Hello,

We sell classroom robotics from a catalogue, mostly to schools and robot clubs. We would like you to design a mini sumo robot kit: a small self-driving robot that finds its rival and pushes it out of a round ring. We expect to sell about 600 a year.

It enters the class that allows 100 x 100 mm in plan and 500 g with battery, with no height limit. The ring is 770 mm across, smooth, with a white border. The robot must notice a rival ahead or on either side from anywhere in the ring, and must notice the border. It should reach 0.9 m/s. A bout lasts up to three minutes, and in a deadlock the wheels should slip before the motors stall. One charge should give 18 minutes of mixed driving.

Rivals weigh as much as it does and arrive at 1 m/s. Allow 100 N from the front, low down or higher up. It is used indoors, in dry and dusty halls.

Our lessons use the Arduino Nano, which must plug in without soldering (two rows of 15 pins at 2.54 mm, 15.24 mm apart). Pupils need at least two free three-wire sensor inputs. Organisers start and stop robots with a 38 kHz infrared remote. Clubs own chargers for 7.4 V two-cell lithium packs with the three-pin balance plug, and want to charge without opening the robot. Tyres, motors and controller must be replaceable with hand tools.

We have a general workshop with lathes, mills, saws, welding, sheet cutting and folding, printers and a paint line. Regular suppliers do castings, mouldings, rubber, springs, gears, circuit boards and plating.

Regards,
Purchasing, classroom robotics

**Design reasoning**

**Weight on the tyres**

A sumo robot pushes with friction, so I first decide what touches the ring. Two driven wheels and the edge of a front blade give three supports, and three supports always sit down. A caster would set the blade's height for it, and any gap lets a rival's blade underneath. Four driven wheels would grip with the whole weight, but another two motors at 10 g and two wheels at 25 g add 70 g. On a design mass of 455 g that makes 525 g, over the limit. So it is two wheels at the rear, steered by their difference in speed, with the blade sliding in front.

I estimate that the tyres carry 62% of the weight. On clean silicone with a friction of 1.45 and a 16 mm radius, each wheel slips at 0.455 × 9.81 × 0.62 / 2 × 1.45 × 0.016 = 0.032 N m. The motor has to beat that figure.

Weight is useful up to the limit, so the shell is steel. My estimate for base and cover is 197 g. In aluminium they would weigh about a third, and I would have to add ballast to get the grip back. A 3 mm base goes too far the other way: 60 g more brings the design mass to 515 g. I settle on 1.9 mm for the base and 1.52 mm for the cover.

**Two motors in one line**

Speed needs 0.9 / (π × 0.032) = 9 turns a second, or 537 rpm. I choose a bought 6 V gearmotor of the N20 size, 12 x 10 mm, at 50:1 and 600 rpm, which gives 1.0 m/s. It is rated at 0.025 N m for a three-minute bout and peaks at 0.085 N m. The same motor at 30:1 would be faster, but its rated torque falls to 0.015 N m, half of what slips a tyre. At 100:1 it manages only 0.5 m/s.

Each motor is 25.8 mm long from gearbox face to solder tags, so two end to end need 51.6 mm. With 20 mm tyres between flanges, solid hubs outside the gearboxes leave 56 mm between them at the full 100 mm of width. That gives 4.4 mm between the tags for all the leads, and hangs each tyre's middle at least 11 mm out on the 3 mm shaft. I hollow each hub with a pocket 20 mm across and 13 mm deep and let the gearbox stand inside it. The middle of the tyre then lies 1 mm behind the gearbox's face, almost over the output bush, so the wheel's load hardly bends the 3 mm shaft.

The hubs are turned aluminium, each held by an M4 set screw on the shaft's flat. The tyre is a moulded silicone ring, stretched 5% on to the 24 mm barrel. I estimate that it holds 0.15 N m there, nearly five times what slips it on the ring; that is still to be tested.

A rival can also catch a wheel from the side, and I allow the same 100 N along the axle. Friction under a small plastic clamp won't hold that. The moulded clamp therefore has a lip behind the motor's brush cap for a blow inwards, and a key on the outer side of the gearbox's rear plate for a pull outwards. The key's root is 6.4 x 1.5 mm, and with the load 0.65 mm below it the stress is 100 × 0.65 / (6.4 × 1.5² / 6) = 27 MPa. ABS yields at about 40 MPa, but the sharp corner at the root raises the stress, so the key isn't shown to hold: it needs a radius there or more thickness before release. The set screw's grip and the gearbox's own hold on its shaft under such a pull are to be tested.

**Steel that takes the hit**

The base is one plate with its front bent down by 22.5° as a ramp. The robot rests about 2° nose down, so the blade meets the ring at about 24°. The blade is spring steel, 99 x 21 x 0.61 mm, bonded to the ramp and overhanging its lip by 5.7 mm. Screws would make it easy to change, but their heads would stand on the slope that a rival has to slide up. The bond covers more than 1,000 mm², so 100 N puts only 0.1 MPa on it. In the base, the weakest line runs through the motor clamps' holes and slots just ahead of the axle, where 21 mm of width is left. With the base held at the axle, that gives 100 × 9.6 / (21 × 1.9² / 6) = 76 MPa; DC01 yields at 140 MPa or more.

The cover has three folded skirts with a window for each rival sensor. A blow at the foot of the front skirt gives 100 × 19.6 / (92.8 × 1.52² / 6) = 55 MPa at its bend. Three M3 brass standoffs carry the cover. If the front pair takes the whole 100 N, each bends with 50 × 20 / 2 = 500 N mm. Its ends are chamfered to 4.4 mm around the 3 mm thread, which makes about 76 MPa in the brass, whose yield is about 200 MPa.

The front standoffs are 20 mm long and the tail one 25 mm, which gives the leads above the motors more height and rakes the cover by 4.1°. Square standoffs would rock on a flat base at that angle, so I mill small seats into the base at the rake. Equal standoffs would save that operation; I prefer the room.

At 600 a year, laser cutting and folding suit both sheets without press tools, and both are powder coated. Holes close to a bend are drilled after folding so that they stay round.

**Seeing the rival and the edge**

Three bought infrared switches look forward, left and right, with a rated reach of 800 mm against the 770 mm ring. Two small reflective boards are taped under the ramp, 71 mm apart, with their eyes about 64 mm ahead of the axle. From 1.0 m/s, full grip on 62% of the weight stops the robot in 1 / (2 × 1.45 × 9.81 × 0.62) = 0.057 m, before any reaction time, and braking shifts weight from the tyres to the blade, which lengthens the stop. That leaves nothing in hand, and the robot can't tell beforehand that the border is near, so the Nano's program, which isn't in the model yet, must search at 0.5 m/s (0.5² × 0.057 = 0.014 m) and go faster only towards a rival.

**One board on top**

The carrier board stands 6 mm above the cover, where pupils can reach every terminal. It has sockets for the Nano, eight three-wire ports of which the robot uses five, and the 38 kHz receiver. Each motor bridge limits its current to 1.6 A, the motor's stall current at 6 V. Two motors can thus draw over 3 A, and the small slide switch is rated for 0.5 A, so it only drives a MOSFET that cuts the supply.

The 7.4 V, 0.3 Ah pack lies across the floor between the motors and the front sensor. At a mean 4 W, 18 minutes takes 1.2 Wh of its 2.2 Wh. Its balance plug lies in the open tail and pulls out 30 mm for the charger.

Sensor and motor leads rise through slots in the cover to the screw terminals. The battery leads rise through a side slot to a keyed plug tucked under the board's front edge.

**Building it and getting back in**

Motors go on the base first, then clamps, hubs, set screws and tyres. Rival sensors, standoffs and line sensors follow. The blade is bonded with the robot standing on a flat plate, so that its whole edge touches. Then come the battery, the cover with the leads drawn through, the carrier board and the Nano.

A tyre rolls off by hand and uncovers the set screw. The Nano pulls out of its sockets by hand, and the board under it is held by two screws. For a motor, I unplug the battery, free the leads at the terminals, lift the cover by three screws, pull the hub and undo two M2 screws from below.

**Against the customer's list**

The model that follows doesn't have the stronger motors or the stronger clamp key yet, and both hold up its release.

- Footprint: met, at 99 x 98 mm. A blade of the full 100 mm would leave nothing in hand, and every robot would have to be gauged. At 99 mm it still covers the 98 mm base.
- Mass: a design mass of 455 g with the present motors, by estimate and still to be weighed; stronger ones may add 45 g between them.
- Speed: 1.0 m/s by calculation; with the blade dragging, to be tested.
- Slip before stall: met, even with all of 500 g on the tyres: 0.5 × 9.81 / 2 × 1.45 × 0.016 = 0.057 against 0.085 N m.
- Three-minute bout: missed if the tyres slip throughout, since 0.032 N m exceeds the rated 0.025. Shorter pushes are what the motor is for. It must give way to one whose three-minute rating exceeds the slip torque measured in a push at 500 g (by estimate 0.032 × 500 / 455 = 0.035 N m, and more if the push lifts the blade), and no slower than the present 600 rpm, as the blade drags. A larger one may cost room between the wheels, and the 0.75 A fuse in its lead must be matched to it.
- Running time: met, with 2.2 Wh for 1.2 Wh.
- Rival and border sensing: to be tested, with dark rivals and at full speed. A rival missed across the ring calls for sensors with more reach, an overrun border for a slower charge.
- 100 N from the front: the stresses worked out above, 76 MPa at most, stay below yield for a blow spread over the width; a blow on one corner, high on the cover (which bends the base harder) or on the board above it is to be tested.
- Nano, remote and charging from outside: met, with two 15-pin sockets at 2.54 mm, 15.24 mm apart, a 38 kHz receiver and the three-pin plug at the tail.
- Free inputs: met, three.
- Hand-tool replacement: met for tyres and controller. Missed for motors, which the model still buys with bare solder tags; spares must be ordered with their leads soldered on.
- Dusty halls: not shown. The gearboxes are open and dust lowers the tyres' grip, so wear and cleaning intervals must be worked out on a dusty ring.
- 600 a year: the processes suit it.

Three trade-offs remain. A worn blade must be exchanged together with its base, as breaking thin steel off its bond can cut hands, and the new edge checked on a flat plate with the old wheels. Changing the battery means lifting the cover. The blade's edge is rounded to a radius of 0.2 mm, because a plain bevel would end in a knife edge that can cut pupils. Whether that passes the sharp-edge test for toys is to be tested; if it doesn't, the edge must be rounded further. The blunter edge will slip less easily under a rival.

design.py (build123d, millimetres) builds the pieces and their assembly, and ends with product, the parts list, where each made piece names the folder of its shop programs. Its other words: bodies: what moves as one, the first standing still; joins: how the copies of a body hold; joints: a tree, each at 0 in the pose drawn; holds_by: the pair that keeps a setting, or hand, or load; stops: copies that meet at the end of a range; couples: gears, screws, belts and cables; rolls: how it runs on the floor; cables: drawn only; order: each copy with the way it comes from, and how far; show: about six seconds of the product at work; along: threaded on before the wire is fixed; yearly: how many are made in a year; spec: the ratings, loads, sizes and flows of such a product; drives: what moves each axis; unit: two parts of one bought reducer or screw. Part 1 of 2:

FILE: design.py
"""Robot: two driven rear wheels, a folded steel shell, a blade and a plug-in controller."""
import math

from build123d import *


ON = (Align.CENTER, Align.CENTER, Align.MIN)
UNDER = (Align.CENTER, Align.CENTER, Align.MAX)
SIDES = (1, -1)  # the robot's left is +x, its right -x

# Fasteners
M2, M3, M4 = 2, 3, 4
M2_CLEAR, M3_CLEAR = 2.2, 3.4
M3_DRILL, M4_DRILL = 2.5, 3.3
M2_NUT_AF, M2_NUT_H = 4, 1.6  # ISO 4032
M3_NUT_AF, M3_NUT_H, LOCK_NUT_H = 5.5, 2.4, 4  # ISO 10511
SINK_D, SUNK_HEAD_D = 6.3, 5.5  # ISO 15065 countersink and ISO 7046 head, M3
DRILL_POINT = 118

# Base: z = 0 is its top face, y = 0 lies under the axle
BASE_T, BASE_W, BASE_REAR, BASE_CORNER = 1.9, 98, -17.8, 4.5
TAIL_W, TAIL_END, TAIL_ROOT_R = 48.6, 15.5, 1
BEND_Y, BEND_R, RAMP_ANGLE, RAMP_L = -61.3, 2, 22.5, 16.5
CLAMP_X, CLAMP_SPAN = 20, 18.4
ADJUST_SLOT_X, ADJUST_SLOT_L = (4.9, 14.6), 5.8
CHEVRON_Y, CHEVRON_PITCH, CHEVRONS = -15.5, 10, 3
CHEVRON_W, CHEVRON_SIDE, CHEVRON_DROP, CHEVRON_R = 10.6, 5, 5, 2.5
WIRE_SLOT_X, WIRE_SLOT_Y, WIRE_SLOT_L, WIRE_SLOT_W = 33.7, -57.3, 12.6, 2.5
RAMP_SLOTS = ((30.4, 9, 2, 7.2), (40.5, 13.6, 7, 2))  # x, way down the ramp, width, length
RAMP_HOLE_X, RAMP_HOLE_DOWN, RAMP_HOLE_D = 40.4, (4.3, 9.3), 2.5
POST_X, FRONT_POST_Y = 44.4, -57.8
SIDE_SENSOR_X, SIDE_SENSOR_Y, FRONT_SENSOR_Y = 43, -39.7, -57.3

# Blade: y = 0 is its back, z = 0 its bonded face
BLADE_L, BLADE_W, BLADE_T, BLADE_SET, BLADE_BEVEL = 99, 21.45, 0.61, 1.2, 18
BLADE_EDGE_R = 0.2  # rounding the bevelled edge for pupils' hands brings the blade from BLADE_W to 21
BLADE_HOLE_X, BLADE_HOLE_D = 41.6, 5
BLADE_KEY_X, BLADE_KEY_D, BLADE_KEY_W, BLADE_LOBE = 30.3, 10.3, 6, 5

# Cover: z = 0 is its top face
COVER_T, COVER_R, COVER_W, COVER_FRONT, COVER_REAR, COVER_END = 1.52, 1.2, 98.2, -61.6, -16.2, 16.7
SKIRT_H, SKIRT_CORNER = 20.4, 3
COVER_POST_Y, COVER_TAIL_POST_Y, COVER_HOLE_D = -56.8, 13.1, 3.2
CABLE_SLOT_L, CABLE_SLOT_W, FRONT_SLOT_Y, TAIL_SLOT_Y = 34.5, 4.6, -52.3, 5.8
SIDE_SLOT_X, SIDE_SLOT_Y, SIDE_SLOT_L = 41.3, -31.7, 18.6
SPACER_X, SPACER_Y, SPARE_HOLE_Y = 31.5, -43, -47.7
WINDOW_H, WINDOW_R, FRONT_WINDOW_W, SIDE_WINDOW_W, SIDE_WINDOW_Y = 10.1, 2, 24, 19.2, -38
GILL_X, GILL_PITCH, GILL_W, GILL_FOOT, GILL_H, GILL_SLOPE = 24, 7, 3.4, 15, 2.6, 20
VENT_REAR, VENT_TOP, VENT_PITCH, VENT_H, VENT_L = -19.3, 5, 4, 1.8, 14.3
COVER_FOLD = COVER_R + COVER_T

# Standoffs and spacers: stock M3 brass hexagons, square at both ends; the longer one at the tail rakes the cover
POST_AF, POST_END_D, POST_TAP, POST_DRILL = 4.8, 4.4, 6, 7.5
FRONT_POST_L, TAIL_POST_L, SPACER_L = 20, 25, 6
POST_SPAN = COVER_TAIL_POST_Y - COVER_POST_Y
COVER_RAKE = math.degrees(math.atan((TAIL_POST_L - FRONT_POST_L) / POST_SPAN))
TAIL_POST_Y = FRONT_POST_Y + math.hypot(POST_SPAN, TAIL_POST_L - FRONT_POST_L)
SEAT_D, HEAD_SEAT_D, SEAT_DEPTH = 6, 7, 0.2  # spot faces in the base, square to the standoffs
SPACER_TAP, SPACER_DRILL, SPACER_POINT, STUD_L, STUD_THREAD, STUD_LEAD = 4.2, 4.3, 140, 6, 5.1, 0.35

# Gearmotor, N20 size: z = 0 is the gearbox's face, the shaft points to +z
MOTOR_W, MOTOR_H, GEARBOX_L, CAN_L, CAN_WALL, CAP_L = 12, 10, 9, 14, 0.5, 1
SHAFT_D, SHAFT_L, SHAFT_FLAT, SHAFT_PLAY = 3, 9.5, 1, 0.03
PLATE_T, MID_PLATE_Z, MID_PLATE_T, JOURNAL_D = 0.8, -5.9, 0.6, 2
SPINDLE_D, SPINDLE_AT, GEAR_D, PINION_D = 1, (3.2, 1.7), 4.7, 1.9
ROTOR_D, ROTOR_L, ROTOR_SHAFT_D, TAG_X, TAG_L = 7.8, 8, 1, 4, 1.8
GEAR_RATIO, WHEEL_RPM = 50, 600
AXLE_H = MOTOR_H / 2

# Wheel: z = 0 is the hub's inner face
HUB_OUT_X, HUB_L, FLANGE_D, FLANGE_T, BARREL_D, HUB_BREAK = 46.8, 22, 28, 1, 24, 0.3
POCKET_D, POCKET_L, BORE_LEAD = 20, 13, 0.5
FACE_HOLES, FACE_HOLE_D, FACE_HOLE_PCD, FACE_SINK_D = 6, 3, 16.4, 4.4
SET_SCREW_Z, SET_SCREW_L = (POCKET_L + HUB_L) / 2, 8
SET_TAP_DEPTH, SET_DRILL_DEPTH = 12, 13.5
TYRE_D, TYRE_W, TYRE_STRETCH, TYRE_EDGE = 32, HUB_L - 2 * FLANGE_T, 1.2, 0.5
WHEEL_TURN = 105
GEARBOX_X = HUB_OUT_X - 10

# Motor clamp: z = 0 is the underside of its feet
CLAMP_L, CLAMP_WALL, CLAMP_ROOF, CLAMP_SHIFT, CLAMP_DRAFT, CLAMP_END_DRAFT = 13.4, 1.5, 2, -2.45, 1, 3
CLAMP_PINCH, CLAMP_INNER_R, CLAMP_EDGE_R = 0.05, 0.9, 0.8  # the feet seat on the base, and the roof presses the can by the pinch
EAR_D, EAR_H, EAR_FLOOR, NUT_PLAY = 7, 4, 2, 0.2
LIP_X, LIP_H = GEARBOX_X - GEARBOX_L - CAN_L - CAP_L - CLAMP_X, 1.8
TONGUE_W, KEY_T, KEY_H, KEY_ROOT, KEY_TIP, KEY_PLAY = 11, 1.5, 1.3, 6.4, 2.2, 0.2  # inside the hub
KEY_X = GEARBOX_X - GEARBOX_L + PLATE_T + KEY_PLAY - CLAMP_X

# Opponent sensor: it looks along -y, its screws stand on y = 0
SENSOR_L, SENSOR_D, SENSOR_T, SENSOR_FACE, SENSOR_SPAN, SENSOR_CHAMFER = 30.5, 21, 11.3, 2.9, 24.5, 6
LENS_PLATE_L, LENS_PLATE_H, LENS_PLATE_T, LENS_PITCH, LENS_D = 15.8, 7.6, 1, 6.8, 4.8
LENS_WELL, EJECTOR_D, EJECTOR_Y = (5.2, 6.2, 1.8), 1.5, 2.8

# Line sensor: y = 0 is its wired end
LINE_X, LINE_W, LINE_L, LINE_T, LINE_SET = 35.7, 7.6, 12.7, 0.8, -0.3
LINE_PAD_Y, LINE_EYE_Y, LINE_HOLE_Y, LINE_HOLE_D, LINE_PAD_D = -1.4, -4.6, -10.5, 2.2, 0.8
TAPE_T, LINE_TAPE, LINE_TAPE_Y = 0.8, (7, 8), -4.5  # it also insulates the pads

# Battery
BATTERY, BATTERY_Y = (45, 17, 12.5), -22  # length and height
BATTERY_TAPE = BATTERY[:2]  # it keeps the whole pouch off the steel
PLUG, PLUG_PITCH, PLUG_AT = (5.4, 17, 2.8), 2.5, (-25.4, -35.3)
BALANCE_PLUG, BALANCE_X, BALANCE_LEAD = (7.5, 8.2, 4.1), -7.5, 75  # JST XHP-3 on the pack's own lead
CLIP_W, CLIP_BASE_T, CLIP_T, CLIP_GAP, CLIP_TONGUE_W, CLIP_AT = 8, 1, 0.8, 1.1, 5, (-6.5, 0)  # it holds that lead on the floor between the motors

# Carrier board: its middle is the origin, z = 0 its underside
PITCH = 2.54
BOARD_L, BOARD_W, BOARD_T, BOARD_CORNER, BOARD_AT = 79.5, 49, 1.6, 13, (1.1, -23.3)
BOARD_HOLE_D = 3.2
BOARD_HOLES = [(s * SPACER_X - BOARD_AT[0], e * (SPACER_Y - BOARD_AT[1])) for e in SIDES for s in SIDES]
LEAD_L, PIN_HOLE_D, TERMINAL_HOLE_D = 2.8, 1, 1.2
TERMINAL_PITCH, TERMINAL_WAYS, TERMINAL_Y, TERMINAL_SIZE = 3.5, 12, 19.1, (6.8, 8.8)
POWER_PITCH, POWER_SIZE, POWER_X = 5, (7.6, 10.5), -31.6
MOTOR_TERMINAL_X, MOTOR_TERMINAL_Y = -32, 12.5
WIRE_ENTRY_H = 2.6
NANO_L, NANO_W, NANO_T, NANO_ROW, NANO_PINS = 43.2, 17.8, 1.6, 3 * PITCH, 15
SOCKET_H, STRIP_H, PIN_W = 8.5, 2.5, 0.64
NANO_CHIP_X, NANO_RESET_X, NANO_LAMP_X, NANO_ICSP_X, NANO_USB_X = 6.3, -4.4, -12, -19.1, 18.4
NANO_LAMP_Y = (-3.2, -1, 1.2, 3.4)
USB = (9.2, 7.7, 3.9)  # mini-B socket
SERIAL_AT, SERIAL_WAYS = (24.1, 1.2), 4  # for an HC-06 Bluetooth module; from the front: 5 V, ground, the Nano's RX, the Nano's TX
BUTTON_X, BUTTON_Y, BUTTON_W, BUTTON_H, BUTTON_LEGS = 30.8, 11.3, 6, 3.5, (6.5, 4.5)
MODE_AT, MODE_W, MODE_H, MODE_POLES = (30.5, -3.2), 9.7, 6, 3
RECEIVER_AT = (26.8, 4.6)
SWITCH_AT, SWITCH, SWITCH_THROW = (-25.6, 0), (3.7, 8.6, 3.7), 2
LAMP_X, LAMP_Y, MOTOR_LAMP_AT = 23.2, 19.2, (-33.2, 7)
PORT_PITCH, PORT_HEADER_Y, MOTOR_HEADER_AT = 3 * TERMINAL_PITCH, 12.2, (-26, 10.6)
CAPACITOR_AT, RESISTOR_AT, INNER_CAPACITORS = (-24.4, 19.4), (21.3, 8), ((16.6, -2.9), (13.5, 2.9))
CAPACITOR_D, CAPACITOR_H, CAPACITOR_PITCH, CAPACITOR_HOLE_D, SLEEVE_T = 6.3, 8, 2.5, 0.8, 0.15  # the 6.3 x 7 case at its longest

# Places
RAMP = Pos(0, BEND_Y, 0) * Rot(RAMP_ANGLE, 0, 0)
BLADE_EDGE = (RAMP * Pos(0, BLADE_EDGE_R / math.sin(math.radians(BLADE_BEVEL)) - BLADE_SET - BLADE_W, BLADE_T / 2)).position - Vector(0, 0, AXLE_H)  # the middle of its rounding
NOSE_DOWN = math.degrees(math.asin((TYRE_D / 2 - BLADE_EDGE_R) / BLADE_EDGE.length) - math.atan(BLADE_EDGE.Z / BLADE_EDGE.Y))  # it rests on the blade's edge
CHASSIS = Pos(0, 0, TYRE_D / 2) * Rot(NOSE_DOWN, 0, 0) * Pos(0, 0, -AXLE_H)
FRONT_SEATS = [Pos(s * POST_X, FRONT_POST_Y, -SEAT_DEPTH) * Rot(COVER_RAKE, 0, 0) for s in SIDES]
TAIL_SEAT = Pos(0, TAIL_POST_Y, -SEAT_DEPTH) * Rot(COVER_RAKE, 0, 0)
COVER = CHASSIS * TAIL_SEAT * Pos(0, -COVER_TAIL_POST_Y, TAIL_POST_L + COVER_T)
BOARD = COVER * Pos(*BOARD_AT, SPACER_L)
ON_BOARD = BOARD * Pos(0, 0, BOARD_T)
NANO = ON_BOARD * Pos(0, 0, SOCKET_H + STRIP_H + NANO_T)
FLIP = Rot(180, 0, 0)
SUNK_HEADS = [seat * Pos(0, 0, -BASE_T) * FLIP for seat in FRONT_SEATS]
TAIL_HEAD = TAIL_SEAT * Pos(0, 0, 2 * SEAT_DEPTH - BASE_T) * FLIP
BALANCE = CHASSIS * Pos(BALANCE_X, TYRE_D / 2 - BALANCE_PLUG[0] / 2) * Rot(0, 0, 90)  # its nose is level with the backs of the tyres


def mirrored(points):
    return [(s * x, y) for x, y in points for s in SIDES]


def row(count, pitch):
    return [(k - (count - 1) / 2) * pitch for k in range(count)]


def corners_at(sketch, points):
    return [v for v in sketch.vertices() if any(math.dist((v.X, v.Y), p) < 0.01 for p in points)]


def drilled(diameter, depth, angle=DRILL_POINT):
    """A blind hole with the drill's point, from z = 0 down."""
    point = diameter / 2 / math.tan(math.radians(angle / 2))
    with BuildPart() as hole:
        with BuildSketch(Plane.XZ):
            Polygon((0, 1), (0, -depth - point), (diameter / 2, -depth), (diameter / 2, 1), align=None)
        revolve(axis=Axis.Z)
    return hole.part


# ---------------------------------------------------------------- base, blade and cover

RAMP_TANGENT = (BEND_R + BASE_T) * math.tan(math.radians(RAMP_ANGLE / 2))
FRONT_SENSOR_HOLES = mirrored([(SENSOR_SPAN / 2, FRONT_SENSOR_Y)])
SIDE_SENSOR_HOLES = mirrored([(SIDE_SENSOR_X, SIDE_SENSOR_Y + y) for y in row(2, SENSOR_SPAN)])
CLAMP_HOLES = mirrored([(CLAMP_X, y) for y in row(2, CLAMP_SPAN)])
RAMP_HOLES = mirrored([(RAMP_HOLE_X, -down) for down in RAMP_HOLE_DOWN])


def chevron():
    half = CHEVRON_W / 2
    with BuildSketch() as mark:
        Polygon((-half, 0), (-half, -CHEVRON_SIDE), (0, -CHEVRON_SIDE - CHEVRON_DROP), (half, -CHEVRON_SIDE), (half, 0), (0, -CHEVRON_DROP), align=None)
        fillet([v for v in mark.vertices() if abs(v.X) < 0.01], CHEVRON_R)
    return mark.sketch


def base_floor():
    """The flat of the base, up to the start of its bend, with all that the laser cuts in it."""
    front, mark = BEND_Y + RAMP_TANGENT, chevron()
    with BuildSketch() as floor:
        with Locations((0, (front + BASE_REAR) / 2)):
            Rectangle(BASE_W, BASE_REAR - front)
        with Locations((0, (TAIL_END + BASE_REAR) / 2)):
            Rectangle(TAIL_W, TAIL_END - BASE_REAR)
        fillet(corners_at(floor, mirrored([(BASE_W / 2, BASE_REAR), (TAIL_W / 2, TAIL_END)])), BASE_CORNER)
        fillet(corners_at(floor, mirrored([(TAIL_W / 2, BASE_REAR)])), TAIL_ROOT_R)
        with Locations(mirrored([(x, y) for x in ADJUST_SLOT_X for y in row(2, CLAMP_SPAN)])):
            SlotOverall(ADJUST_SLOT_L, M2_CLEAR, mode=Mode.SUBTRACT)
        with Locations(CLAMP_HOLES):
            Circle(M2_CLEAR / 2, mode=Mode.SUBTRACT)
        with Locations(SIDE_SENSOR_HOLES):
            Circle(M3_CLEAR / 2, mode=Mode.SUBTRACT)
        with Locations([(0, CHEVRON_Y - k * CHEVRON_PITCH) for k in range(CHEVRONS)]):
            add(mark, mode=Mode.SUBTRACT)
        with Locations(mirrored([(WIRE_SLOT_X, WIRE_SLOT_Y)])):
            SlotOverall(WIRE_SLOT_L, WIRE_SLOT_W, mode=Mode.SUBTRACT)
    return floor.sketch


def base_ramp():
    """The ramp from the end of the bend on; y = 0 is where its top face would meet the floor's."""
    with BuildSketch() as ramp:
        with Locations((0, -(RAMP_L + RAMP_TANGENT) / 2)):
            Rectangle(BASE_W, RAMP_L - RAMP_TANGENT)
        for x, down, width, length in RAMP_SLOTS:
            with Locations(mirrored([(x, -down)])):
                Rectangle(width, length, mode=Mode.SUBTRACT)
    return ramp.sketch


def make_base():
    floor, ramp, front = base_floor(), RAMP * base_ramp(), BEND_Y + RAMP_TANGENT
    with BuildPart() as base:
        extrude(floor, -BASE_T)
        with BuildSketch(Plane.XZ.offset(-front)):
            Rectangle(BASE_W, BASE_T, align=(Align.CENTER, Align.MAX))
        revolve(axis=Axis((0, front, -BASE_T - BEND_R), (1, 0, 0)), revolution_arc=RAMP_ANGLE)
        extrude(ramp, -BASE_T)
        with Locations(FRONT_SENSOR_HOLES):
            Hole(M3_CLEAR / 2)
        with Locations([RAMP * Pos(x, y) for x, y in RAMP_HOLES]):
            Hole(RAMP_HOLE_D / 2, depth=BASE_T)
        with Locations(*FRONT_SEATS, TAIL_SEAT):  # a standoff seats flat on these however it is turned
            Cylinder(SEAT_D / 2, BASE_T, align=ON, mode=Mode.SUBTRACT)
        with Locations(SUNK_HEADS):
            CounterSinkHole(M3_CLEAR / 2, SINK_D / 2, depth=2 * BASE_T, counter_sink_angle=90)
        with Locations(TAIL_HEAD):
            Cylinder(HEAD_SEAT_D / 2, BASE_T, align=ON, mode=Mode.SUBTRACT)
            Hole(M3_CLEAR / 2, depth=BASE_T)
    return base.part


def blade_outline():
    with BuildSketch() as key:
        Circle(BLADE_KEY_D / 2)
        Rectangle(BLADE_KEY_W, BLADE_KEY_D + 1, mode=Mode.INTERSECT)
        with Locations((-BLADE_LOBE / 2, 0)):
            SlotCenterToCenter(BLADE_LOBE, BLADE_HOLE_D)
    with BuildSketch() as middle:
        Circle(BLADE_KEY_D / 2)
        Rectangle(BLADE_KEY_D + 1, BLADE_HOLE_D, mode=Mode.INTERSECT)
        Circle(BLADE_KEY_W / 2)
    with BuildSketch() as strip:
        with Locations((0, -BLADE_W / 2)):
            Rectangle(BLADE_L, BLADE_W)
            add(middle.sketch, mode=Mode.SUBTRACT)
            with PolarLocations(BLADE_KEY_X, 2):
                add(key.sketch, mode=Mode.SUBTRACT)
            with PolarLocations(BLADE_HOLE_X, 2):
                Circle(BLADE_HOLE_D / 2, mode=Mode.SUBTRACT)
    return strip.sketch


def make_blade():
    outline, bevel = blade_outline(), BLADE_T / 2 / math.tan(math.radians(BLADE_BEVEL))
    with BuildPart() as blade:
        extrude(outline, BLADE_T)
        with BuildSketch(Plane.YZ) as profile:
            Polygon((-BLADE_W, BLADE_T / 2), (bevel - BLADE_W, 0), (0, 0), (0, BLADE_T), (bevel - BLADE_W, BLADE_T), align=None)
            fillet(corners_at(profile, [(-BLADE_W, BLADE_T / 2)]), BLADE_EDGE_R)
        extrude(amount=BLADE_L, both=True, mode=Mode.INTERSECT)
    return blade.part


TOP_W, TOP_FRONT = COVER_W - 2 * COVER_FOLD, COVER_FRONT + COVER_FOLD
COVER_FRONT_HOLES = mirrored([(POST_X, COVER_POST_Y)])


def cover_top():
    with BuildSketch() as top:
        with Locations((0, (TOP_FRONT + COVER_REAR) / 2)):
            Rectangle(TOP_W, COVER_REAR - TOP_FRONT)
        with Locations((0, (COVER_END + COVER_REAR) / 2)):
            Rectangle(TAIL_W, COVER_END - COVER_REAR)
        fillet(corners_at(top, mirrored([(TAIL_W / 2, COVER_END)])), BASE_CORNER)
        fillet(corners_at(top, mirrored([(TAIL_W / 2, COVER_REAR)])), TAIL_ROOT_R)
        with Locations((0, FRONT_SLOT_Y), (0, TAIL_SLOT_Y)):
            SlotOverall(CABLE_SLOT_L, CABLE_SLOT_W, mode=Mode.SUBTRACT)
        with Locations(mirrored([(SIDE_SLOT_X, SIDE_SLOT_Y)])):
            SlotOverall(SIDE_SLOT_L, CABLE_SLOT_W, rotation=90, mode=Mode.SUBTRACT)
        with Locations((0, COVER_TAIL_POST_Y)):
            Circle(M3_CLEAR / 2, mode=Mode.SUBTRACT)
        with Locations(mirrored([(SPACER_X, SPACER_Y), (SPACER_X, SPARE_HOLE_Y)])):
            Circle(COVER_HOLE_D / 2, mode=Mode.SUBTRACT)
    return top.sketch


def skirt(start, end, window_middle, window_w):
    """A skirt below its bend, with the sensor's window; y = 0 is the cover's top."""
    with BuildSketch() as plate:
        with Locations(((start + end) / 2, -(SKIRT_H + COVER_FOLD) / 2)):
            Rectangle(end - start, SKIRT_H - COVER_FOLD)
        with Locations((window_middle, -SKIRT_H)):
            Rectangle(window_w, 2 * WINDOW_H, mode=Mode.SUBTRACT)
        fillet(corners_at(plate, [(window_middle + u, v - SKIRT_H) for u in row(2, window_w) for v in (0, WINDOW_H)]), WINDOW_R)
    return plate.sketch


def front_skirt():
    plate, rise = skirt(-TOP_W / 2, TOP_W / 2, 0, FRONT_WINDOW_W), math.tan(math.radians(GILL_SLOPE))
    with BuildSketch() as front:
        add(plate)
        for k in range(3):
            x, top = GILL_X + k * GILL_PITCH, GILL_H - GILL_FOOT + k * GILL_PITCH * rise
            gill = [(x, -GILL_FOOT), (x + GILL_W, -GILL_FOOT), (x + GILL_W, top + GILL_W * rise), (x, top)]
            Polygon(*gill, align=None, mode=Mode.SUBTRACT)
            Polygon(*[(-u, v) for u, v in reversed(gill)], align=None, mode=Mode.SUBTRACT)
    return front.sketch


def side_skirt():
    plate = skirt(TOP_FRONT, COVER_REAR, SIDE_WINDOW_Y, SIDE_WINDOW_W)
    with BuildSketch() as side:
        add(plate)
        fillet(corners_at(side, [(COVER_REAR, -SKIRT_H)]), SKIRT_CORNER)
        for k in range(3):
            top, tip = -VENT_TOP - k * VENT_PITCH, VENT_REAR - VENT_L + k * VENT_PITCH
            Polygon((tip, top), (tip + VENT_H, top - VENT_H), (VENT_REAR, top - VENT_H), (VENT_REAR, top), align=None, mode=Mode.SUBTRACT)
    return side.sketch


def make_cover():
    top, front, side = cover_top(), Plane.XZ.offset(-COVER_FRONT) * front_skirt(), Plane.YZ.offset(COVER_W / 2) * side_skirt()
    with BuildPart() as cover:
        extrude(side, COVER_T, dir=(-1, 0, 0))
        with BuildSketch(Plane.YZ.offset(TOP_W / 2)):
            with Locations(((TOP_FRONT + COVER_REAR) / 2, -COVER_T / 2)):
                Rectangle(COVER_REAR - TOP_FRONT, COVER_T)
        revolve(axis=Axis((TOP_W / 2, 0, -COVER_FOLD), (0, 1, 0)), revolution_arc=90)
        mirror(about=Plane.YZ)
        extrude(top, -COVER_T)
        with BuildSketch(Plane.XZ.offset(-TOP_FRONT)):
            Rectangle(TOP_W, COVER_T, align=(Align.CENTER, Align.MAX))
        revolve(axis=Axis((0, TOP_FRONT, -COVER_FOLD), (1, 0, 0)), revolution_arc=90)
        extrude(front, COVER_T, dir=(0, 1, 0))
        with Locations(COVER_FRONT_HOLES):
            Hole(M3_CLEAR / 2, depth=COVER_FOLD)
    return cover.part


# ---------------------------------------------------------------- standoffs (bought)

POST_CORNER = POST_AF / math.sqrt(3)


def hexagon_post(length):
    with BuildPart() as post:
        Cylinder(POST_CORNER + 0.01, length, align=ON)
        chamfer(post.edges().filter_by(GeomType.CIRCLE), POST_CORNER - POST_END_D / 2)
        with BuildSketch():
            RegularPolygon(POST_CORNER, 6)
        extrude(amount=length, mode=Mode.INTERSECT)
    return post.part


def standoff(length):
    body, pilot = hexagon_post(length), drilled(M3_DRILL, POST_DRILL)
    with BuildPart() as post:
        add(body)
        with Locations(Pos(0, 0, length), FLIP):
            Hole(M3 / 2, depth=POST_TAP)
            add(pilot, mode=Mode.SUBTRACT)
    return post.part


def make_front_standoff():
    return standoff(FRONT_POST_L)


def make_tail_standoff():
    return standoff(TAIL_POST_L)


def make_board_spacer():
    """Its M3 stud is held under the cover by a nut, so that the board comes off from above."""
    body, pilot = hexagon_post(SPACER_L), drilled(M3_DRILL, SPACER_DRILL, SPACER_POINT)
    with BuildPart() as spacer:
        Cylinder(M3 / 2, STUD_L, align=UNDER)
        chamfer(spacer.edges().sort_by(Axis.Z)[0], STUD_LEAD)
        add(body)
        with Locations((0, 0, SPACER_L)):
            Hole(M3 / 2, depth=SPACER_TAP)
            add(pilot, mode=Mode.SUBTRACT)
    return spacer.part


# ---------------------------------------------------------------- wheels and motor clamps

FACE_HOLE_START = 180 / FACE_HOLES  # the set screw lies along +x, between two holes


def make_hub():
    flange, barrel, pilot = FLANGE_D / 2, BARREL_D / 2, drilled(M4_DRILL, SET_DRILL_DEPTH)
    with BuildPart() as hub:
        with BuildSketch(Plane.XZ) as section:
            Polygon((POCKET_D / 2, 0), (flange, 0), (flange, FLANGE_T), (barrel, FLANGE_T), (barrel, HUB_L - FLANGE_T), (flange, HUB_L - FLANGE_T), (flange, HUB_L),
                    (SHAFT_D / 2, HUB_L), (SHAFT_D / 2, POCKET_L), (POCKET_D / 2, POCKET_L), align=None)  # bore 3 H7 for the N20 D-shaft
            chamfer(corners_at(section, [(flange, 0), (flange, HUB_L), (POCKET_D / 2, 0)]), HUB_BREAK)
            chamfer(corners_at(section, [(SHAFT_D / 2, HUB_L), (SHAFT_D / 2, POCKET_L)]), BORE_LEAD)
        revolve(axis=Axis.Z)
        with Locations((0, 0, HUB_L)):
            with PolarLocations(FACE_HOLE_PCD / 2, FACE_HOLES, FACE_HOLE_START):
                CounterSinkHole(FACE_HOLE_D / 2, FACE_SINK_D / 2, depth=HUB_L - POCKET_L, counter_sink_angle=90)
        with Locations(Pos(barrel, 0, SET_SCREW_Z) * Rot(0, 90, 0)):  # M4 for the set screw
            Cylinder(M4 / 2, SET_TAP_DEPTH, align=UNDER, mode=Mode.SUBTRACT)
            add(pilot, mode=Mode.SUBTRACT)
    return hub.part


def make_tyre():
    """Stretched 5% on the barrel, it grips with 0.15 N m, five times what slips it on the ring."""
    with BuildPart() as tyre:
        Cylinder(TYRE_D / 2, TYRE_W, align=ON)
        fillet(tyre.edges().filter_by(GeomType.CIRCLE), TYRE_EDGE)
        Hole((BARREL_D - TYRE_STRETCH) / 2)
    return tyre.part


CLAMP_ROOM = MOTOR_H - CLAMP_PINCH
CLAMP_H = CLAMP_ROOM + CLAMP_ROOF


def clamp_outside():
    with BuildPart() as body:
        with BuildSketch(Plane.YZ) as saddle:
            Trapezoid(MOTOR_W + 2 * CLAMP_WALL + 0.4, CLAMP_H, 90 - CLAMP_DRAFT, align=(Align.CENTER, Align.MIN))
            fillet(saddle.vertices().group_by(Axis.Y)[-1], CLAMP_EDGE_R)
        extrude(amount=CLAMP_L, both=True)
        with BuildSketch(Plane.XZ):  # the ends lean more, as the mould's halves shut on each other there
            with Locations((CLAMP_SHIFT, 0)):
                Trapezoid(CLAMP_L, CLAMP_H, 90 - CLAMP_END_DRAFT, align=(Align.CENTER, Align.MIN))
        extrude(amount=MOTOR_W, both=True, mode=Mode.INTERSECT)
        with BuildSketch():  # the roof runs on over the gearbox as a tongue
            Rectangle(KEY_X + KEY_T + CLAMP_ROOM * math.tan(math.radians(CLAMP_END_DRAFT)), TONGUE_W, align=(Align.MIN, Align.CENTER))
        extrude(amount=CLAMP_H, taper=CLAMP_END_DRAFT)
        with BuildSketch():
            SlotCenterToCenter(CLAMP_SPAN, EAR_D, rotation=90)
        extrude(amount=EAR_H, taper=CLAMP_DRAFT)
        with BuildSketch(Plane.XY.offset(EAR_FLOOR)):  # nut traps, which run up the walls
            with Locations([(0, y) for y in row(2, CLAMP_SPAN)]):
                RegularPolygon((M2_NUT_AF + NUT_PLAY) / 2, 6, major_radius=False)
        extrude(amount=MOTOR_H, taper=-CLAMP_DRAFT / 2, mode=Mode.SUBTRACT)
    return body.part


def clamp_inside():
    with BuildPart() as room:
        with BuildSketch(Plane.YZ) as tunnel:
            Trapezoid(MOTOR_W + 0.25, CLAMP_ROOM, 90 - CLAMP_DRAFT, align=(Align.CENTER, Align.MIN))
            fillet(tunnel.vertices().group_by(Axis.Y)[-1], CLAMP_INNER_R)
        extrude(amount=CLAMP_L, both=True)
        with BuildSketch(Plane.XZ):  # the lip behind the brush cap sets the motor's place and takes a blow on the wheel
            Polygon((-CLAMP_L, CLAMP_ROOM - LIP_H), (LIP_X - 0.1, CLAMP_ROOM - LIP_H), (LIP_X, CLAMP_ROOM), (-CLAMP_L, CLAMP_ROOM), align=None)
        extrude(amount=MOTOR_W, both=True, mode=Mode.SUBTRACT)
        with BuildSketch(Plane.YZ.offset(KEY_X)):  # the key hooks over the gearbox's first plate, clear of the gears, and takes a pull on the wheel
            Polygon((-KEY_TIP / 2, CLAMP_ROOM - KEY_H), (KEY_TIP / 2, CLAMP_ROOM - KEY_H), (KEY_ROOT / 2, CLAMP_ROOM), (-KEY_ROOT / 2, CLAMP_ROOM), align=None)
        extrude(amount=2 * KEY_T, mode=Mode.SUBTRACT)
    return room.part


def make_motor_clamp():
    outside, inside = clamp_outside(), clamp_inside()
    with BuildPart() as clamp:
        add(outside)
        add(inside, mode=Mode.SUBTRACT)
        with Locations([(0, y) for y in row(2, CLAMP_SPAN)]):
            Cylinder(M2_CLEAR / 2, EAR_FLOOR, align=ON, mode=Mode.SUBTRACT)
    return clamp.part


# ---------------------------------------------------------------- gearmotor (bought

CAN_END = -GEARBOX_L - CAN_L
ROTOR_Z = -GEARBOX_L - 2.5 - ROTOR_L
SPINDLES = [(SPINDLE_AT[0], s * SPINDLE_AT[1]) for s in SIDES]


def can_section(inset=0):
    with BuildSketch() as section:
        Circle(MOTOR_W / 2 - inset)
        Rectangle(MOTOR_W + 1, MOTOR_H - 2 * inset, mode=Mode.INTERSECT)
    return section.sketch


def make_motor_can():
    outside, inside = Pos(0, 0, CAN_END) * can_section(), Pos(0, 0, CAN_END) * can_section(CAN_WALL)
    with BuildPart() as can:
        extrude(outside, CAN_L)
        extrude(inside, CAN_L - 2 * CAN_WALL, mode=Mode.SUBTRACT)
        with BuildSketch(Plane.XY.offset(ROTOR_Z)):  # two ferrite magnets
            Circle(MOTOR_W / 2 - CAN_WALL / 2)
            Circle(ROTOR_D / 2 + 0.25, mode=Mode.SUBTRACT)
            Rectangle(MOTOR_W, 6.4, mode=Mode.INTERSECT)
        extrude(amount=ROTOR_L)
        Hole((ROTOR_SHAFT_D + SHAFT_PLAY) / 2, depth=GEARBOX_L + CAN_L)
        with Locations([(x, y, -GEARBOX_L - 2.5) for x in row(2, 4.6) for y in row(2, MOTOR_H)]):  # stakes that hold the magnets
            Box(0.8, CAN_WALL, 2, mode=Mode.SUBTRACT)
    return can.part


def make_brush_cap():
    section = Pos(0, 0, CAN_END) * can_section()
    with BuildPart() as cap:
        extrude(section, -CAP_L)
        with Locations((0, 0, CAN_END - CAP_L)):
            Cylinder(2.5, 1.2, align=UNDER)
            with Locations(mirrored([(TAG_X, 0)])):  # solder tags
                Box(0.3, 1.5, TAG_L, align=UNDER)
        with Locations((0, 0, CAN_END)):
            Cylinder((ROTOR_SHAFT_D + SHAFT_PLAY) / 2, 1.6, align=UNDER, mode=Mode.SUBTRACT)
            with Locations(mirrored([(1.5, 0)])):  # brushes
                Box(0.7, 1.2, 2.2, align=ON)
    return cap.part


def make_motor_rotor():
    with BuildPart() as rotor:
        with BuildSketch(Plane.XY.offset(ROTOR_Z)):  # three poles
            Circle(ROTOR_D / 2)
            with PolarLocations(ROTOR_D / 2, 3):
                Rectangle(4, 0.9, mode=Mode.SUBTRACT)
        extrude(amount=ROTOR_L)
        with Locations((0, 0, CAN_END - 1.5)):
            Cylinder(ROTOR_SHAFT_D / 2, MID_PLATE_Z - CAN_END + 1.4, align=ON)
        with Locations((0, 0, CAN_END + 0.1)):  # commutator
            Cylinder(1.1, 2.4, align=ON)
        with Locations((0, 0, ROTOR_Z + ROTOR_L / 2)):  # windings
            Cylinder(2.8, ROTOR_L + 2)
        with Locations((0, 0, -GEARBOX_L + 0.1)):  # pinion
            Cylinder(1.2, 1.9, align=ON)
    return rotor.part


def make_gearbox_frame():
    with BuildPart() as frame:
        for z, thickness, bore in ((-GEARBOX_L, PLATE_T, 3), (MID_PLATE_Z, MID_PLATE_T, JOURNAL_D + SHAFT_PLAY), (-PLATE_T, PLATE_T, SHAFT_D)):
            with BuildSketch(Plane.XY.offset(z)):
                RectangleRounded(MOTOR_W, MOTOR_H, 1)
                Circle(bore / 2, mode=Mode.SUBTRACT)
                with Locations(SPINDLES):
                    Circle((PINION_D + 0.1 if z == MID_PLATE_Z else SPINDLE_D) / 2, mode=Mode.SUBTRACT)
            extrude(amount=thickness)
        with Locations((-4.5, 3.5), (-4.5, -3.5)):  # pillars
            Cylinder(1, GEARBOX_L, align=UNDER)
        with BuildSketch():  # bronze bush of the output shaft
            Circle(2)
            Circle(SHAFT_D / 2, mode=Mode.SUBTRACT)
        extrude(amount=0.7)
    return frame.part


def make_gear_train():
    """Four compound wheels on two spindles: five spur stages from the rotor's pinion to the output gear"""
    stages = (((-7.9, -7.2, -6.1), (-5, -4.2, -3)), ((-6.9, -6.2, -4.2), (-3.9, -3.1, -1.1)))  # wheel from, wheel to, pinion to
    with BuildPart() as train:
        for (x, y), wheels in zip(SPINDLES, stages):
            with Locations((x, y)):
                Cylinder(SPINDLE_D / 2, GEARBOX_L, align=UNDER)
            for start, step, end in wheels:
                with Locations((x, y, start)):
                    Cylinder(GEAR_D / 2, step - start, align=ON)
                    Cylinder(PINION_D / 2, end - start, align=ON)
    return train.part


def make_output_shaft():
    with BuildPart() as shaft:
        Cylinder((SHAFT_D - SHAFT_PLAY) / 2, SHAFT_L, align=ON)
        chamfer(shaft.edges().sort_by(Axis.Z)[-1], 0.3)
        Cylinder((SHAFT_D - SHAFT_PLAY) / 2, PLATE_T + 0.1, align=UNDER)
        Cylinder(JOURNAL_D / 2, -MID_PLATE_Z, align=UNDER)
        with Locations((0, 0, -PLATE_T - 0.05)):  # output gear
            Cylinder(2.6, 1.8, align=UNDER)
        with Locations((SHAFT_FLAT, 0, 1.5)):
            Box(SHAFT_D, SHAFT_D, SHAFT_L, align=(Align.MIN, Align.CENTER, Align.MIN), mode=Mode.SUBTRACT)
    return shaft.part


# ---------------------------------------------------------------- sensors and battery

LENS_PLANE = Plane((0, -SENSOR_FACE, SENSOR_T / 2), (1, 0, 0), (0, -1, 0))


def make_opponent_sensor():
    back = SENSOR_D - SENSOR_FACE
    with BuildPart() as case:
        with BuildSketch() as plan:
            with Locations((0, back - SENSOR_D / 2)):
                Rectangle(SENSOR_L, SENSOR_D)
            chamfer(corners_at(plan, [(-SENSOR_L / 2, back)]), SENSOR_CHAMFER)  # the cable leaves here
            fillet(plan.vertices(), 1)
            with Locations(mirrored([(SENSOR_SPAN / 2, 0)])):
                Circle(M3_CLEAR / 2, mode=Mode.SUBTRACT)
        extrude(amount=SENSOR_T)
        with Locations(LENS_PLANE):
            Box(LENS_PLATE_L, LENS_PLATE_H, LENS_PLATE_T, align=UNDER, mode=Mode.SUBTRACT)
            with Locations(mirrored([(LENS_PITCH / 2, 0)])):  # wells of the emitter and the receiver
                Cylinder(LENS_D / 2, 4, align=UNDER, mode=Mode.SUBTRACT)
                with Locations((0, 0, -4)):
                    Sphere(1.5)
    return case.part


def make_sensor_window():
    with BuildPart() as window:
        with Locations(LENS_PLANE):
            Box(LENS_PLATE_L, LENS_PLATE_H, LENS_PLATE_T, align=UNDER)
        with BuildSketch(LENS_PLANE):
            with Locations(mirrored([(LENS_PITCH / 2, 0)])):
                RectangleRounded(*LENS_WELL)
        extrude(amount=-0.7, mode=Mode.SUBTRACT)
        with BuildSketch(LENS_PLANE):  # ejector marks
            with GridLocations(LENS_PITCH, 2 * EJECTOR_Y, 3, 2):
                Circle(EJECTOR_D / 2)
        extrude(amount=-0.15, mode=Mode.SUBTRACT)
        with Locations([LENS_PLANE.location * Pos(x, 0, -0.7) for x in row(2, LENS_PITCH)]):
            Cone(LENS_D / 2, LENS_D / 5, 0.7, align=ON)
    return window.part


def make_line_sensor_board():
    with BuildPart() as board:
        with BuildSketch():
            Rectangle(LINE_W, LINE_L, align=(Align.CENTER, Align.MAX))
            with Locations((0, LINE_HOLE_Y)):
                Circle(LINE_HOLE_D / 2, mode=Mode.SUBTRACT)
            with Locations([(x, LINE_PAD_Y) for x in row(3, PITCH)]):
                Circle(LINE_PAD_D / 2, mode=Mode.SUBTRACT)
        extrude(amount=LINE_T)
    return board.part


def tape(size):
    with BuildPart() as pad:
        with BuildSketch():
            RectangleRounded(*size, 1)
        extrude(amount=TAPE_T)
    return pad.part


def make_sensor_tape():
    return tape(LINE_TAPE)


def make_battery_tape():
    return tape(BATTERY_TAPE)


def make_battery():
    with BuildPart() as pack:
        Box(*BATTERY, align=ON)
        fillet(pack.edges(), 1.5)
    return pack.part


def make_battery_plug():
    """JST RCY plug and receptacle, mated."""
    with BuildPart() as plug:
        Box(*PLUG, align=ON)
        with Locations((0, 2, PLUG[2])):
            Box(PLUG[0] / 2, 4, 0.5, align=UNDER, mode=Mode.SUBTRACT)
        with Locations([Pos(x, y, PLUG[2] / 2) * Rot(90, 0, 0) for x in row(2, PLUG_PITCH) for y in row(2, PLUG[1])]):
            Cylinder(1, 3, mode=Mode.SUBTRACT)
    return plug.part


def make_balance_plug():
    """It lies in the mouth of the tail. Its lead slides through the clip, and lets it come 30 out for the charger."""
    length, width, height = BALANCE_PLUG
    with BuildPart() as plug:
        Box(*BALANCE_PLUG, align=ON)
        with Locations((0.4 - length / 2, 0)):
            Box(0.8, width + 1.6, height, align=ON)
        with Locations([(0, y, height) for y in row(2, 2 * PLUG_PITCH)]):  # keys
            Box(length, 0.8, 0.7, align=ON)
        with Locations([(0, y, height / 2) for y in row(3, PLUG_PITCH)]):
            Box(length, 0.9, 0.9, mode=Mode.SUBTRACT)
            Box(length - 1.6, 1.9, 2.4, mode=Mode.SUBTRACT)
            with Locations((-length / 2, 0)):
                Box(2, 1.9, 2.4, mode=Mode.SUBTRACT)
    return plug.part


def make_lead_clip():
    """The lead is slipped under the sprung tongue from +x."""
    back, under = -CLIP_W / 2, CLIP_BASE_T + CLIP_GAP
    with BuildPart() as clip:
        with BuildSketch():
            RectangleRounded(CLIP_W, CLIP_W, 1)
        extrude(amount=CLIP_BASE_T)
        with BuildSketch(Plane.XZ):
            Polygon((back, 0), (back + CLIP_T, 0), (back + CLIP_T, under), (1.5, under), (1.9, under - 0.5), (3.2, under + 0.4), (3.2, under + CLIP_T), (back, under + CLIP_T), align=None)
        extrude(amount=CLIP_TONGUE_W / 2, both=True)
    return clip.part


# ---------------------------------------------------------------- carrier board and the parts that stand on it

SENSOR_TERMINALS = [Pos(0, -TERMINAL_Y), Pos(0, TERMINAL_Y) * Rot(0, 0, 180)]
MOTOR_TERMINALS = [Pos(MOTOR_TERMINAL_X, s * MOTOR_TERMINAL_Y) * Rot(0, 0, -90) for s in SIDES]
POWER_TERMINAL = Pos(POWER_X, 0) * Rot(0, 0, -90)
NANO_SOCKETS = [Pos(0, -s * NANO_ROW) for s in SIDES]
SERIAL_SOCKET = Pos(*SERIAL_AT) * Rot(0, 0, 90)
BUTTONS = [Pos(BUTTON_X, -s * BUTTON_Y) for s in SIDES]
RED_LAMP = Pos(LAMP_X, -LAMP_Y) * Rot(0, 0, 90)
YELLOW_LAMPS = [Pos(LAMP_X, LAMP_Y) * Rot(0, 0, 90), *[Pos(MOTOR_LAMP_AT[0], s * MOTOR_LAMP_AT[1]) for s in SIDES]]
CAPACITORS = [*[Pos(CAPACITOR_AT[0], -s * CAPACITOR_AT[1]) for s in SIDES], *[Pos(*place) for place in INNER_CAPACITORS]]
BUTTON_PINS = [(x, y) for y in row(2, BUTTON_LEGS[1]) for x in row(2, BUTTON_LEGS[0])]
MODE_PINS = [(x, y) for x in row(2, 3 * PITCH) for y in row(MODE_POLES, PITCH)]
THREE_PINS = [(0, y) for y in row(3, PITCH)]


def in_line(count, pitch=PITCH):
    return [(x, 0) for x in row(count, pitch)]


def placed(places, pins):
    return [tuple((place * Pos(*pin)).position)[:2] for place in places for pin in pins]


def make_carrier_board():
    with BuildPart() as board:
        with BuildSketch():
            RectangleRounded(BOARD_L, BOARD_W, BOARD_CORNER)
            with Locations(BOARD_HOLES):
                Circle(BOARD_HOLE_D / 2, mode=Mode.SUBTRACT)
            with Locations(placed(SENSOR_TERMINALS, in_line(TERMINAL_WAYS, TERMINAL_PITCH)) + placed(MOTOR_TERMINALS, in_line(2, TERMINAL_PITCH)) + placed([POWER_TERMINAL], in_line(2, POWER_PITCH))):
                Circle(TERMINAL_HOLE_D / 2, mode=Mode.SUBTRACT)
            with Locations(placed(NANO_SOCKETS, in_line(NANO_PINS)) + placed([SERIAL_SOCKET], in_line(SERIAL_WAYS)) + placed(BUTTONS, BUTTON_PINS) + placed([Pos(*MODE_AT)], MODE_PINS)
                           + placed([Pos(*RECEIVER_AT), Pos(*SWITCH_AT)], THREE_PINS) + placed([RED_LAMP, *YELLOW_LAMPS], in_line(2))):
                Circle(PIN_HOLE_D / 2, mode=Mode.SUBTRACT)
            with Locations(placed(CAPACITORS, in_line(2, CAPACITOR_PITCH))):
                Circle(CAPACITOR_HOLE_D / 2, mode=Mode.SUBTRACT)
        extrude(amount=BOARD_T)
    return board.part


def terminal_housing(ways, pitch, size):
    """Rising-clamp screw terminal, in blocks of two ways; the wires enter from -y."""
    (depth, height), crown = size, pitch / 2
    front, back = 0.2 - depth / 2, 0.2 + depth / 2
    with BuildPart() as housing:
        with BuildSketch(Plane.YZ):
            Polygon((front, 0), (back, 0), (back, 0.55 * height), (crown, height), (-crown, height), (front, 0.6 * height), align=None)
        extrude(amount=ways * pitch / 2, both=True)
        with Locations(in_line(ways, pitch)):
            with Locations((0, front, 0.6)):
                Box(pitch - 0.8, depth - 1.2, 0.45 * height, align=(Align.CENTER, Align.MIN, Align.MIN), mode=Mode.SUBTRACT)
            with Locations((0, 0, 0.6)):
                Cylinder(0.4 * pitch, height, align=ON, mode=Mode.SUBTRACT)
            Cylinder(0.5, 1, align=ON, mode=Mode.SUBTRACT)
        for x in row(ways // 2 - 1, 2 * pitch):  # seams between the blocks
            with Locations((x, 0, height - 0.3), (x, front - depth / 2 + 0.3, 0), (x, back + depth / 2 - 0.3, 0)):
                Box(0.15, depth, height, align=ON, mode=Mode.SUBTRACT)
        with Locations([(x, back - 0.6) for x in row(2, ways * pitch)]):  # grooves by which the blocks link up
            Box(0.8, 0.6, 0.5 * height, align=ON, mode=Mode.SUBTRACT)
        with Locations([(x, 0, 0.65 * height) for x in row(2, ways * pitch)]):
            Box(0.3, 0.4 * pitch, height, align=ON, mode=Mode.SUBTRACT)
    return housing.part


def terminal_clamps(ways, pitch, size):
    depth, height = size
    with BuildPart() as clamp:
        with Locations((0, 0, 0.6)):
            Box(pitch - 0.8, depth - 2.4, 0.45 * height, align=ON)
            Cylinder(0.45, LEAD_L + 0.6, align=UNDER)
            Cylinder(0.36 * pitch, height - 2.4, align=ON)
        with Locations(Pos(0, -0.5, WIRE_ENTRY_H) * Rot(90, 0, 0)):
            Cylinder(0.29 * pitch, depth - 3, mode=Mode.SUBTRACT)
        with Locations((0, 0, height - 1.8)):
            Box(0.5, pitch, 0.6, align=UNDER, rotation=(0, 0, 30), mode=Mode.SUBTRACT)
    with BuildPart() as clamps:
        with Locations(in_line(ways, pitch)):
            add(clamp.part)
    return clamps.part

def make_sensor_terminal():
    return terminal_housing(TERMINAL_WAYS, TERMINAL_PITCH, TERMINAL_SIZE)


def make_sensor_terminal_contacts():
    return terminal_clamps(TERMINAL_WAYS, TERMINAL_PITCH, TERMINAL_SIZE)


def make_motor_terminal():
    return terminal_housing(2, TERMINAL_PITCH, TERMINAL_SIZE)


def make_motor_terminal_contacts():
    return terminal_clamps(2, TERMINAL_PITCH, TERMINAL_SIZE)


def make_power_terminal():
    block = terminal_housing(2, POWER_PITCH, POWER_SIZE)
    with BuildPart() as housing:
        add(block)
        with Locations((0, 0, POWER_SIZE[1])):  # the slot between the screws
            Box(0.4, 3.8, 1.5, align=UNDER, mode=Mode.SUBTRACT)
    return housing.part


def make_power_terminal_contacts():
    return terminal_clamps(2, POWER_PITCH, POWER_SIZE)


def pin_socket(ways):
    with BuildPart() as socket:
        Box(ways * PITCH, STRIP_H, SOCKET_H, align=ON)
        with Locations(in_line(ways)):
            Box(0.6, 0.4, LEAD_L, align=UNDER)
            with Locations((0, 0, SOCKET_H)):
                Box(PIN_W, PIN_W - 0.06, 6.5, align=UNDER, mode=Mode.SUBTRACT)  # the contacts pinch the pin
                Box(1.3, 1.3, 0.5, align=UNDER, mode=Mode.SUBTRACT)
    return socket.part


def make_nano_socket():
    return pin_socket(NANO_PINS)


def make_serial_socket():
    return pin_socket(SERIAL_WAYS)


def make_button():
    with BuildPart() as button:
        Box(BUTTON_W, BUTTON_W, BUTTON_H - 0.3, align=ON)
        Cylinder(1.7, 5.2, align=ON)
        with GridLocations(4.4, 4.4, 2, 2):
            Cylinder(0.5, BUTTON_H + 0.4, align=ON)
    return button.part


def make_button_frame():
    with BuildPart() as frame:
        with BuildSketch(Plane.XY.offset(BUTTON_H)):
            RectangleRounded(BUTTON_W, BUTTON_W, 0.3)
            Circle(1.8, mode=Mode.SUBTRACT)
            with GridLocations(4.4, 4.4, 2, 2):
                Circle(0.5, mode=Mode.SUBTRACT)
        extrude(amount=-0.3)
        with Locations([(x, y, 1.8) for x, y in BUTTON_PINS]):
            Box(BUTTON_LEGS[0] - BUTTON_W, 0.7, LEAD_L + 1.8, align=UNDER)
    return frame.part


def make_mode_switch():
    with BuildPart() as switch:
        Box(MODE_W, MODE_W, MODE_H, align=ON)
        with Locations([(0, y, MODE_H) for y in row(MODE_POLES, PITCH)]):
            Box(3.8, 1.6, 1, align=UNDER, mode=Mode.SUBTRACT)
        with Locations([(0, y) for y in row(2, MODE_W)]):  # a shallow channel down each end
            Box(3.8, 0.8, MODE_H, align=ON, mode=Mode.SUBTRACT)
        with Locations(MODE_PINS):
            Box(0.3, 0.6, LEAD_L, align=UNDER)
    return switch.part


def make_mode_sliders():
    with BuildPart() as sliders:
        with Locations([(0, y, MODE_H - 1) for y in row(MODE_POLES, PITCH)]):
            Box(3.8, 1.6, 0.4, align=ON)
            with Locations((-1, 0)):
                Box(1.5, 1.4, 2.3, align=ON)
    return sliders.part


def make_remote_receiver():
    """It lies on its back, with the lens up and the legs bent down."""
    with BuildPart() as receiver:
        with Locations((4.7, 0)):
            Box(7, 5.8, 3, align=ON)
        with Locations((6, 0, 3)):
            Sphere(1.9)
            Cylinder(1.9, 4.8, rotation=(0, 90, 0), align=UNDER)
        with Locations([(x, y, 1.5) for x, y in THREE_PINS]):
            Box(0.4, 0.5, LEAD_L + 1.5, align=UNDER)
            Box(1.5, 0.5, 0.4, align=(Align.MIN, Align.CENTER, Align.MAX))
    return receiver.part


KNOB_W, KNOB_H, KNOB_FOOT = 2, 9.5, 4


def make_power_switch():
    with BuildPart() as switch:
        Box(*SWITCH, align=ON)
        with Locations((0, 0, SWITCH[2])):
            Box(KNOB_W + 0.1, KNOB_W + SWITCH_THROW, 1, align=UNDER, mode=Mode.SUBTRACT)
        with Locations((0, 0, 1.2)):
            Box(KNOB_W + 0.7, KNOB_FOOT + SWITCH_THROW, SWITCH[2] - 1.6, align=ON, mode=Mode.SUBTRACT)
        with Locations(THREE_PINS):
            Box(0.3, 0.6, LEAD_L, align=UNDER)
    return switch.part


def make_power_switch_knob():
    with BuildPart() as knob:
        with Locations((0, 0, 1.2)):
            Box(KNOB_W + 0.6, KNOB_FOOT, SWITCH[2] - 1.65, align=ON)
            Box(KNOB_W, KNOB_W, KNOB_H - 1.2, align=ON)
    return knob.part


def capacitor_shape(inset):
    with BuildPart() as can:
        with Locations((0, 0, inset)):
            Cylinder(CAPACITOR_D / 2 - inset, CAPACITOR_H - 2 * inset, align=ON)
        fillet(can.edges().filter_by(GeomType.CIRCLE), 0.6 - inset)
        with Locations((0, 0, 1.8)):  # the bead that holds the bung
            Torus(CAPACITOR_D / 2 + 0.3, 0.6 + inset, mode=Mode.SUBTRACT)
    return can.part


def make_capacitor():
    can = capacitor_shape(SLEEVE_T)
    with BuildPart() as capacitor:
        add(can)
        with Locations([(x, y, SLEEVE_T) for x, y in in_line(2, CAPACITOR_PITCH)]):
            Cylinder(0.25, LEAD_L, align=UNDER)
    return capacitor.part


def make_capacitor_sleeve():
    outside, can = capacitor_shape(0), capacitor_shape(SLEEVE_T)
    with BuildPart() as sleeve:
        add(outside)
        add(can, mode=Mode.SUBTRACT)
        Hole(CAPACITOR_D / 2 - 0.7)
    return sleeve.part


def make_lamp():
    with BuildPart() as lamp:
        Cylinder(1.5, 5.2, align=ON)
        fillet(lamp.edges().sort_by(Axis.Z)[-1], 1.45)
        Cylinder(1.9, 1, align=ON)
        with Locations(in_line(2)):
            Box(0.5, 0.5, LEAD_L, align=UNDER)
    return lamp.part


# ---------------------------------------------------------------- Arduino Nano (bought): z = 0 is its board's top face

NANO_HOLES = placed(NANO_SOCKETS, in_line(NANO_PINS))
ICSP_PINS = [(NANO_ICSP_X + x, y) for x in row(2, PITCH) for y in row(3, PITCH)]
NANO_CHIP = Pos(NANO_CHIP_X, 0.3) * Rot(0, 0, 45)


def make_nano_board():
    with BuildPart() as board:
        with BuildSketch():
            Rectangle(NANO_L, NANO_W)
            with GridLocations((NANO_PINS + 1) * PITCH, 2 * NANO_ROW, 2, 2):
                Circle(0.8, mode=Mode.SUBTRACT)
            with Locations(NANO_HOLES):
                Circle(PIN_HOLE_D / 2, mode=Mode.SUBTRACT)
        extrude(amount=-NANO_T)
    return board.part


def make_nano_chips():
    """Processor, USB bridge, regulator, resistors and the pin strips' mouldings."""
    with BuildPart() as chips:
        with Locations(NANO_CHIP):
            Box(7, 7, 1.2, align=ON)
        with Locations([(NANO_LAMP_X + 3.3, y) for y in NANO_LAMP_Y]):
            Box(1.6, 0.9, 0.5, align=ON)
        with Locations((NANO_USB_X, 0, 1.7)):
            Box(USB[0] - 2, 5, 1.2, align=ON)
        with Locations((9, 0, -NANO_T), (-11, 0, -NANO_T)):
            Box(9, 4, 1.6, align=UNDER)
        with BuildSketch():
            with Locations(ICSP_PINS):
                RectangleRounded(PITCH + 0.02, PITCH + 0.02, 0.4)
                Rectangle(PIN_W, PIN_W, mode=Mode.SUBTRACT)
        extrude(amount=STRIP_H)
        with BuildSketch(Plane.XY.offset(-NANO_T)):
            with Locations(NANO_HOLES):
                RectangleRounded(PITCH + 0.02, STRIP_H, 0.4)
                Rectangle(PIN_W, PIN_W, mode=Mode.SUBTRACT)
        extrude(amount=-STRIP_H)
    return chips.part


def usb_section(inset):
    """The mini-B shell steps in below its shoulders."""
    wide, narrow = USB[1] / 2 - inset, USB[1] / 2 - 0.5 - inset
    half = [(narrow, inset), (narrow, 1.3 + inset / 2), (wide, 1.9 + inset / 2), (wide, USB[2] - inset)]
    with BuildSketch() as section:
        Polygon(*half, *[(-u, v) for u, v in reversed(half)], align=None)
        fillet(section.vertices().group_by(Axis.Y)[-1], 0.7 - inset)
    return section.sketch


def make_nano_pins():
    """Pins with their solder, the processor's legs, the USB shell, the reset switch and the resonator."""
    shell, mouth = usb_section(0), usb_section(0.4)
    with BuildPart() as pins:
        with Locations([(x, y, 1.5) for x, y in NANO_HOLES]):
            Box(PIN_W, PIN_W, 1.5 + NANO_T + STRIP_H + 6, align=UNDER)
        with Locations(NANO_HOLES):
            Cone(0.9, 0.5, 0.9, align=ON)
        with Locations(ICSP_PINS):
            Box(PIN_W, PIN_W, 8.5, align=ON)
        with Locations(NANO_CHIP):
            with PolarLocations(4.05, 4):
                with Locations([(0, y) for y in row(8, 0.8)]):
                    Box(1.1, 0.35, 0.6, align=ON)
        with Locations((NANO_RESET_X, 0.3)):
            Box(3.6, 6, 1.7, align=ON)
            Box(0.7, 8, 0.4, align=ON)
        with Locations(Pos(0.9, -3.6) * Rot(0, 0, -45)):
            Box(3.2, 1.3, 0.9, align=ON)
        with Locations((NANO_USB_X, 0)):
            with GridLocations(5.5, USB[1] + 0.4, 2, 2):
                Box(1.8, 2, 0.4, align=ON)
        extrude(Plane.YZ.offset(NANO_USB_X - USB[0] / 2) * shell, USB[0])
        extrude(Plane.YZ.offset(NANO_USB_X - USB[0] / 2 + 1) * mouth, USB[0], mode=Mode.SUBTRACT)
        with BuildSketch(Plane((NANO_USB_X, 0, USB[2]))):  # the spring tongues' slits
            for s in SIDES:
                with Locations((1, s * 1.3)):
                    Rectangle(4.8, 0.7, rotation=s * 10)
            with Locations((-1.4, 0)):
                Rectangle(0.8, 2.4)
            with Locations((-3.2, 0)):
                Rectangle(0.8, 3)
            with Locations((2.2, 2.7), (2.2, -2.7)):
                Rectangle(2.6, 0.6)
        extrude(amount=-0.5, mode=Mode.SUBTRACT)
    return pins.part


def make_nano_lamps():
    """Four chip lamps and the reset switch's key."""
    with BuildPart() as lamps:
        with Locations([(NANO_LAMP_X, y) for y in NANO_LAMP_Y]):
            Box(2, 1.2, 0.8, align=ON)
        with Locations((NANO_RESET_X, 0.3, 1.7)):
            Box(1.4, 2.8, 0.8, align=ON)
    return lamps.part


# ---------------------------------------------------------------- screws and nuts

def cross_recess(size):
    with BuildPart() as recess:
        for turn in (0, 90):
            with BuildSketch(Plane.XZ.rotated((0, 0, turn))):
                Polygon((-0.52 * size, 0), (-0.15 * size, -0.55 * size), (0.15 * size, -0.55 * size), (0.52 * size, 0), align=None)
            extrude(amount=0.12 * size, both=True)
    return recess.part


def pan_screw(size, length):
    """ISO 7045."""
    head_d, head_h = {M2: (4, 1.6), M3: (5.6, 2.4)}[size]
    recess, tip = cross_recess(size), 0.12 * size
    with BuildPart() as screw:
        with BuildSketch(Plane.XZ):
            with BuildLine():
                Polyline((0.29 * head_d, head_h), (0, head_h), (0, -length), (size / 2 - tip, -length), (size / 2, tip - length), (size / 2, 0), (head_d / 2, 0), (head_d / 2, 0.45 * head_h))
                RadiusArc((head_d / 2, 0.45 * head_h), (0.29 * head_d, head_h), -0.6 * head_h)
            make_face()
        revolve(axis=Axis.Z)
        with Locations((0, 0, head_h)):
            add(recess, mode=Mode.SUBTRACT)
    return screw.part
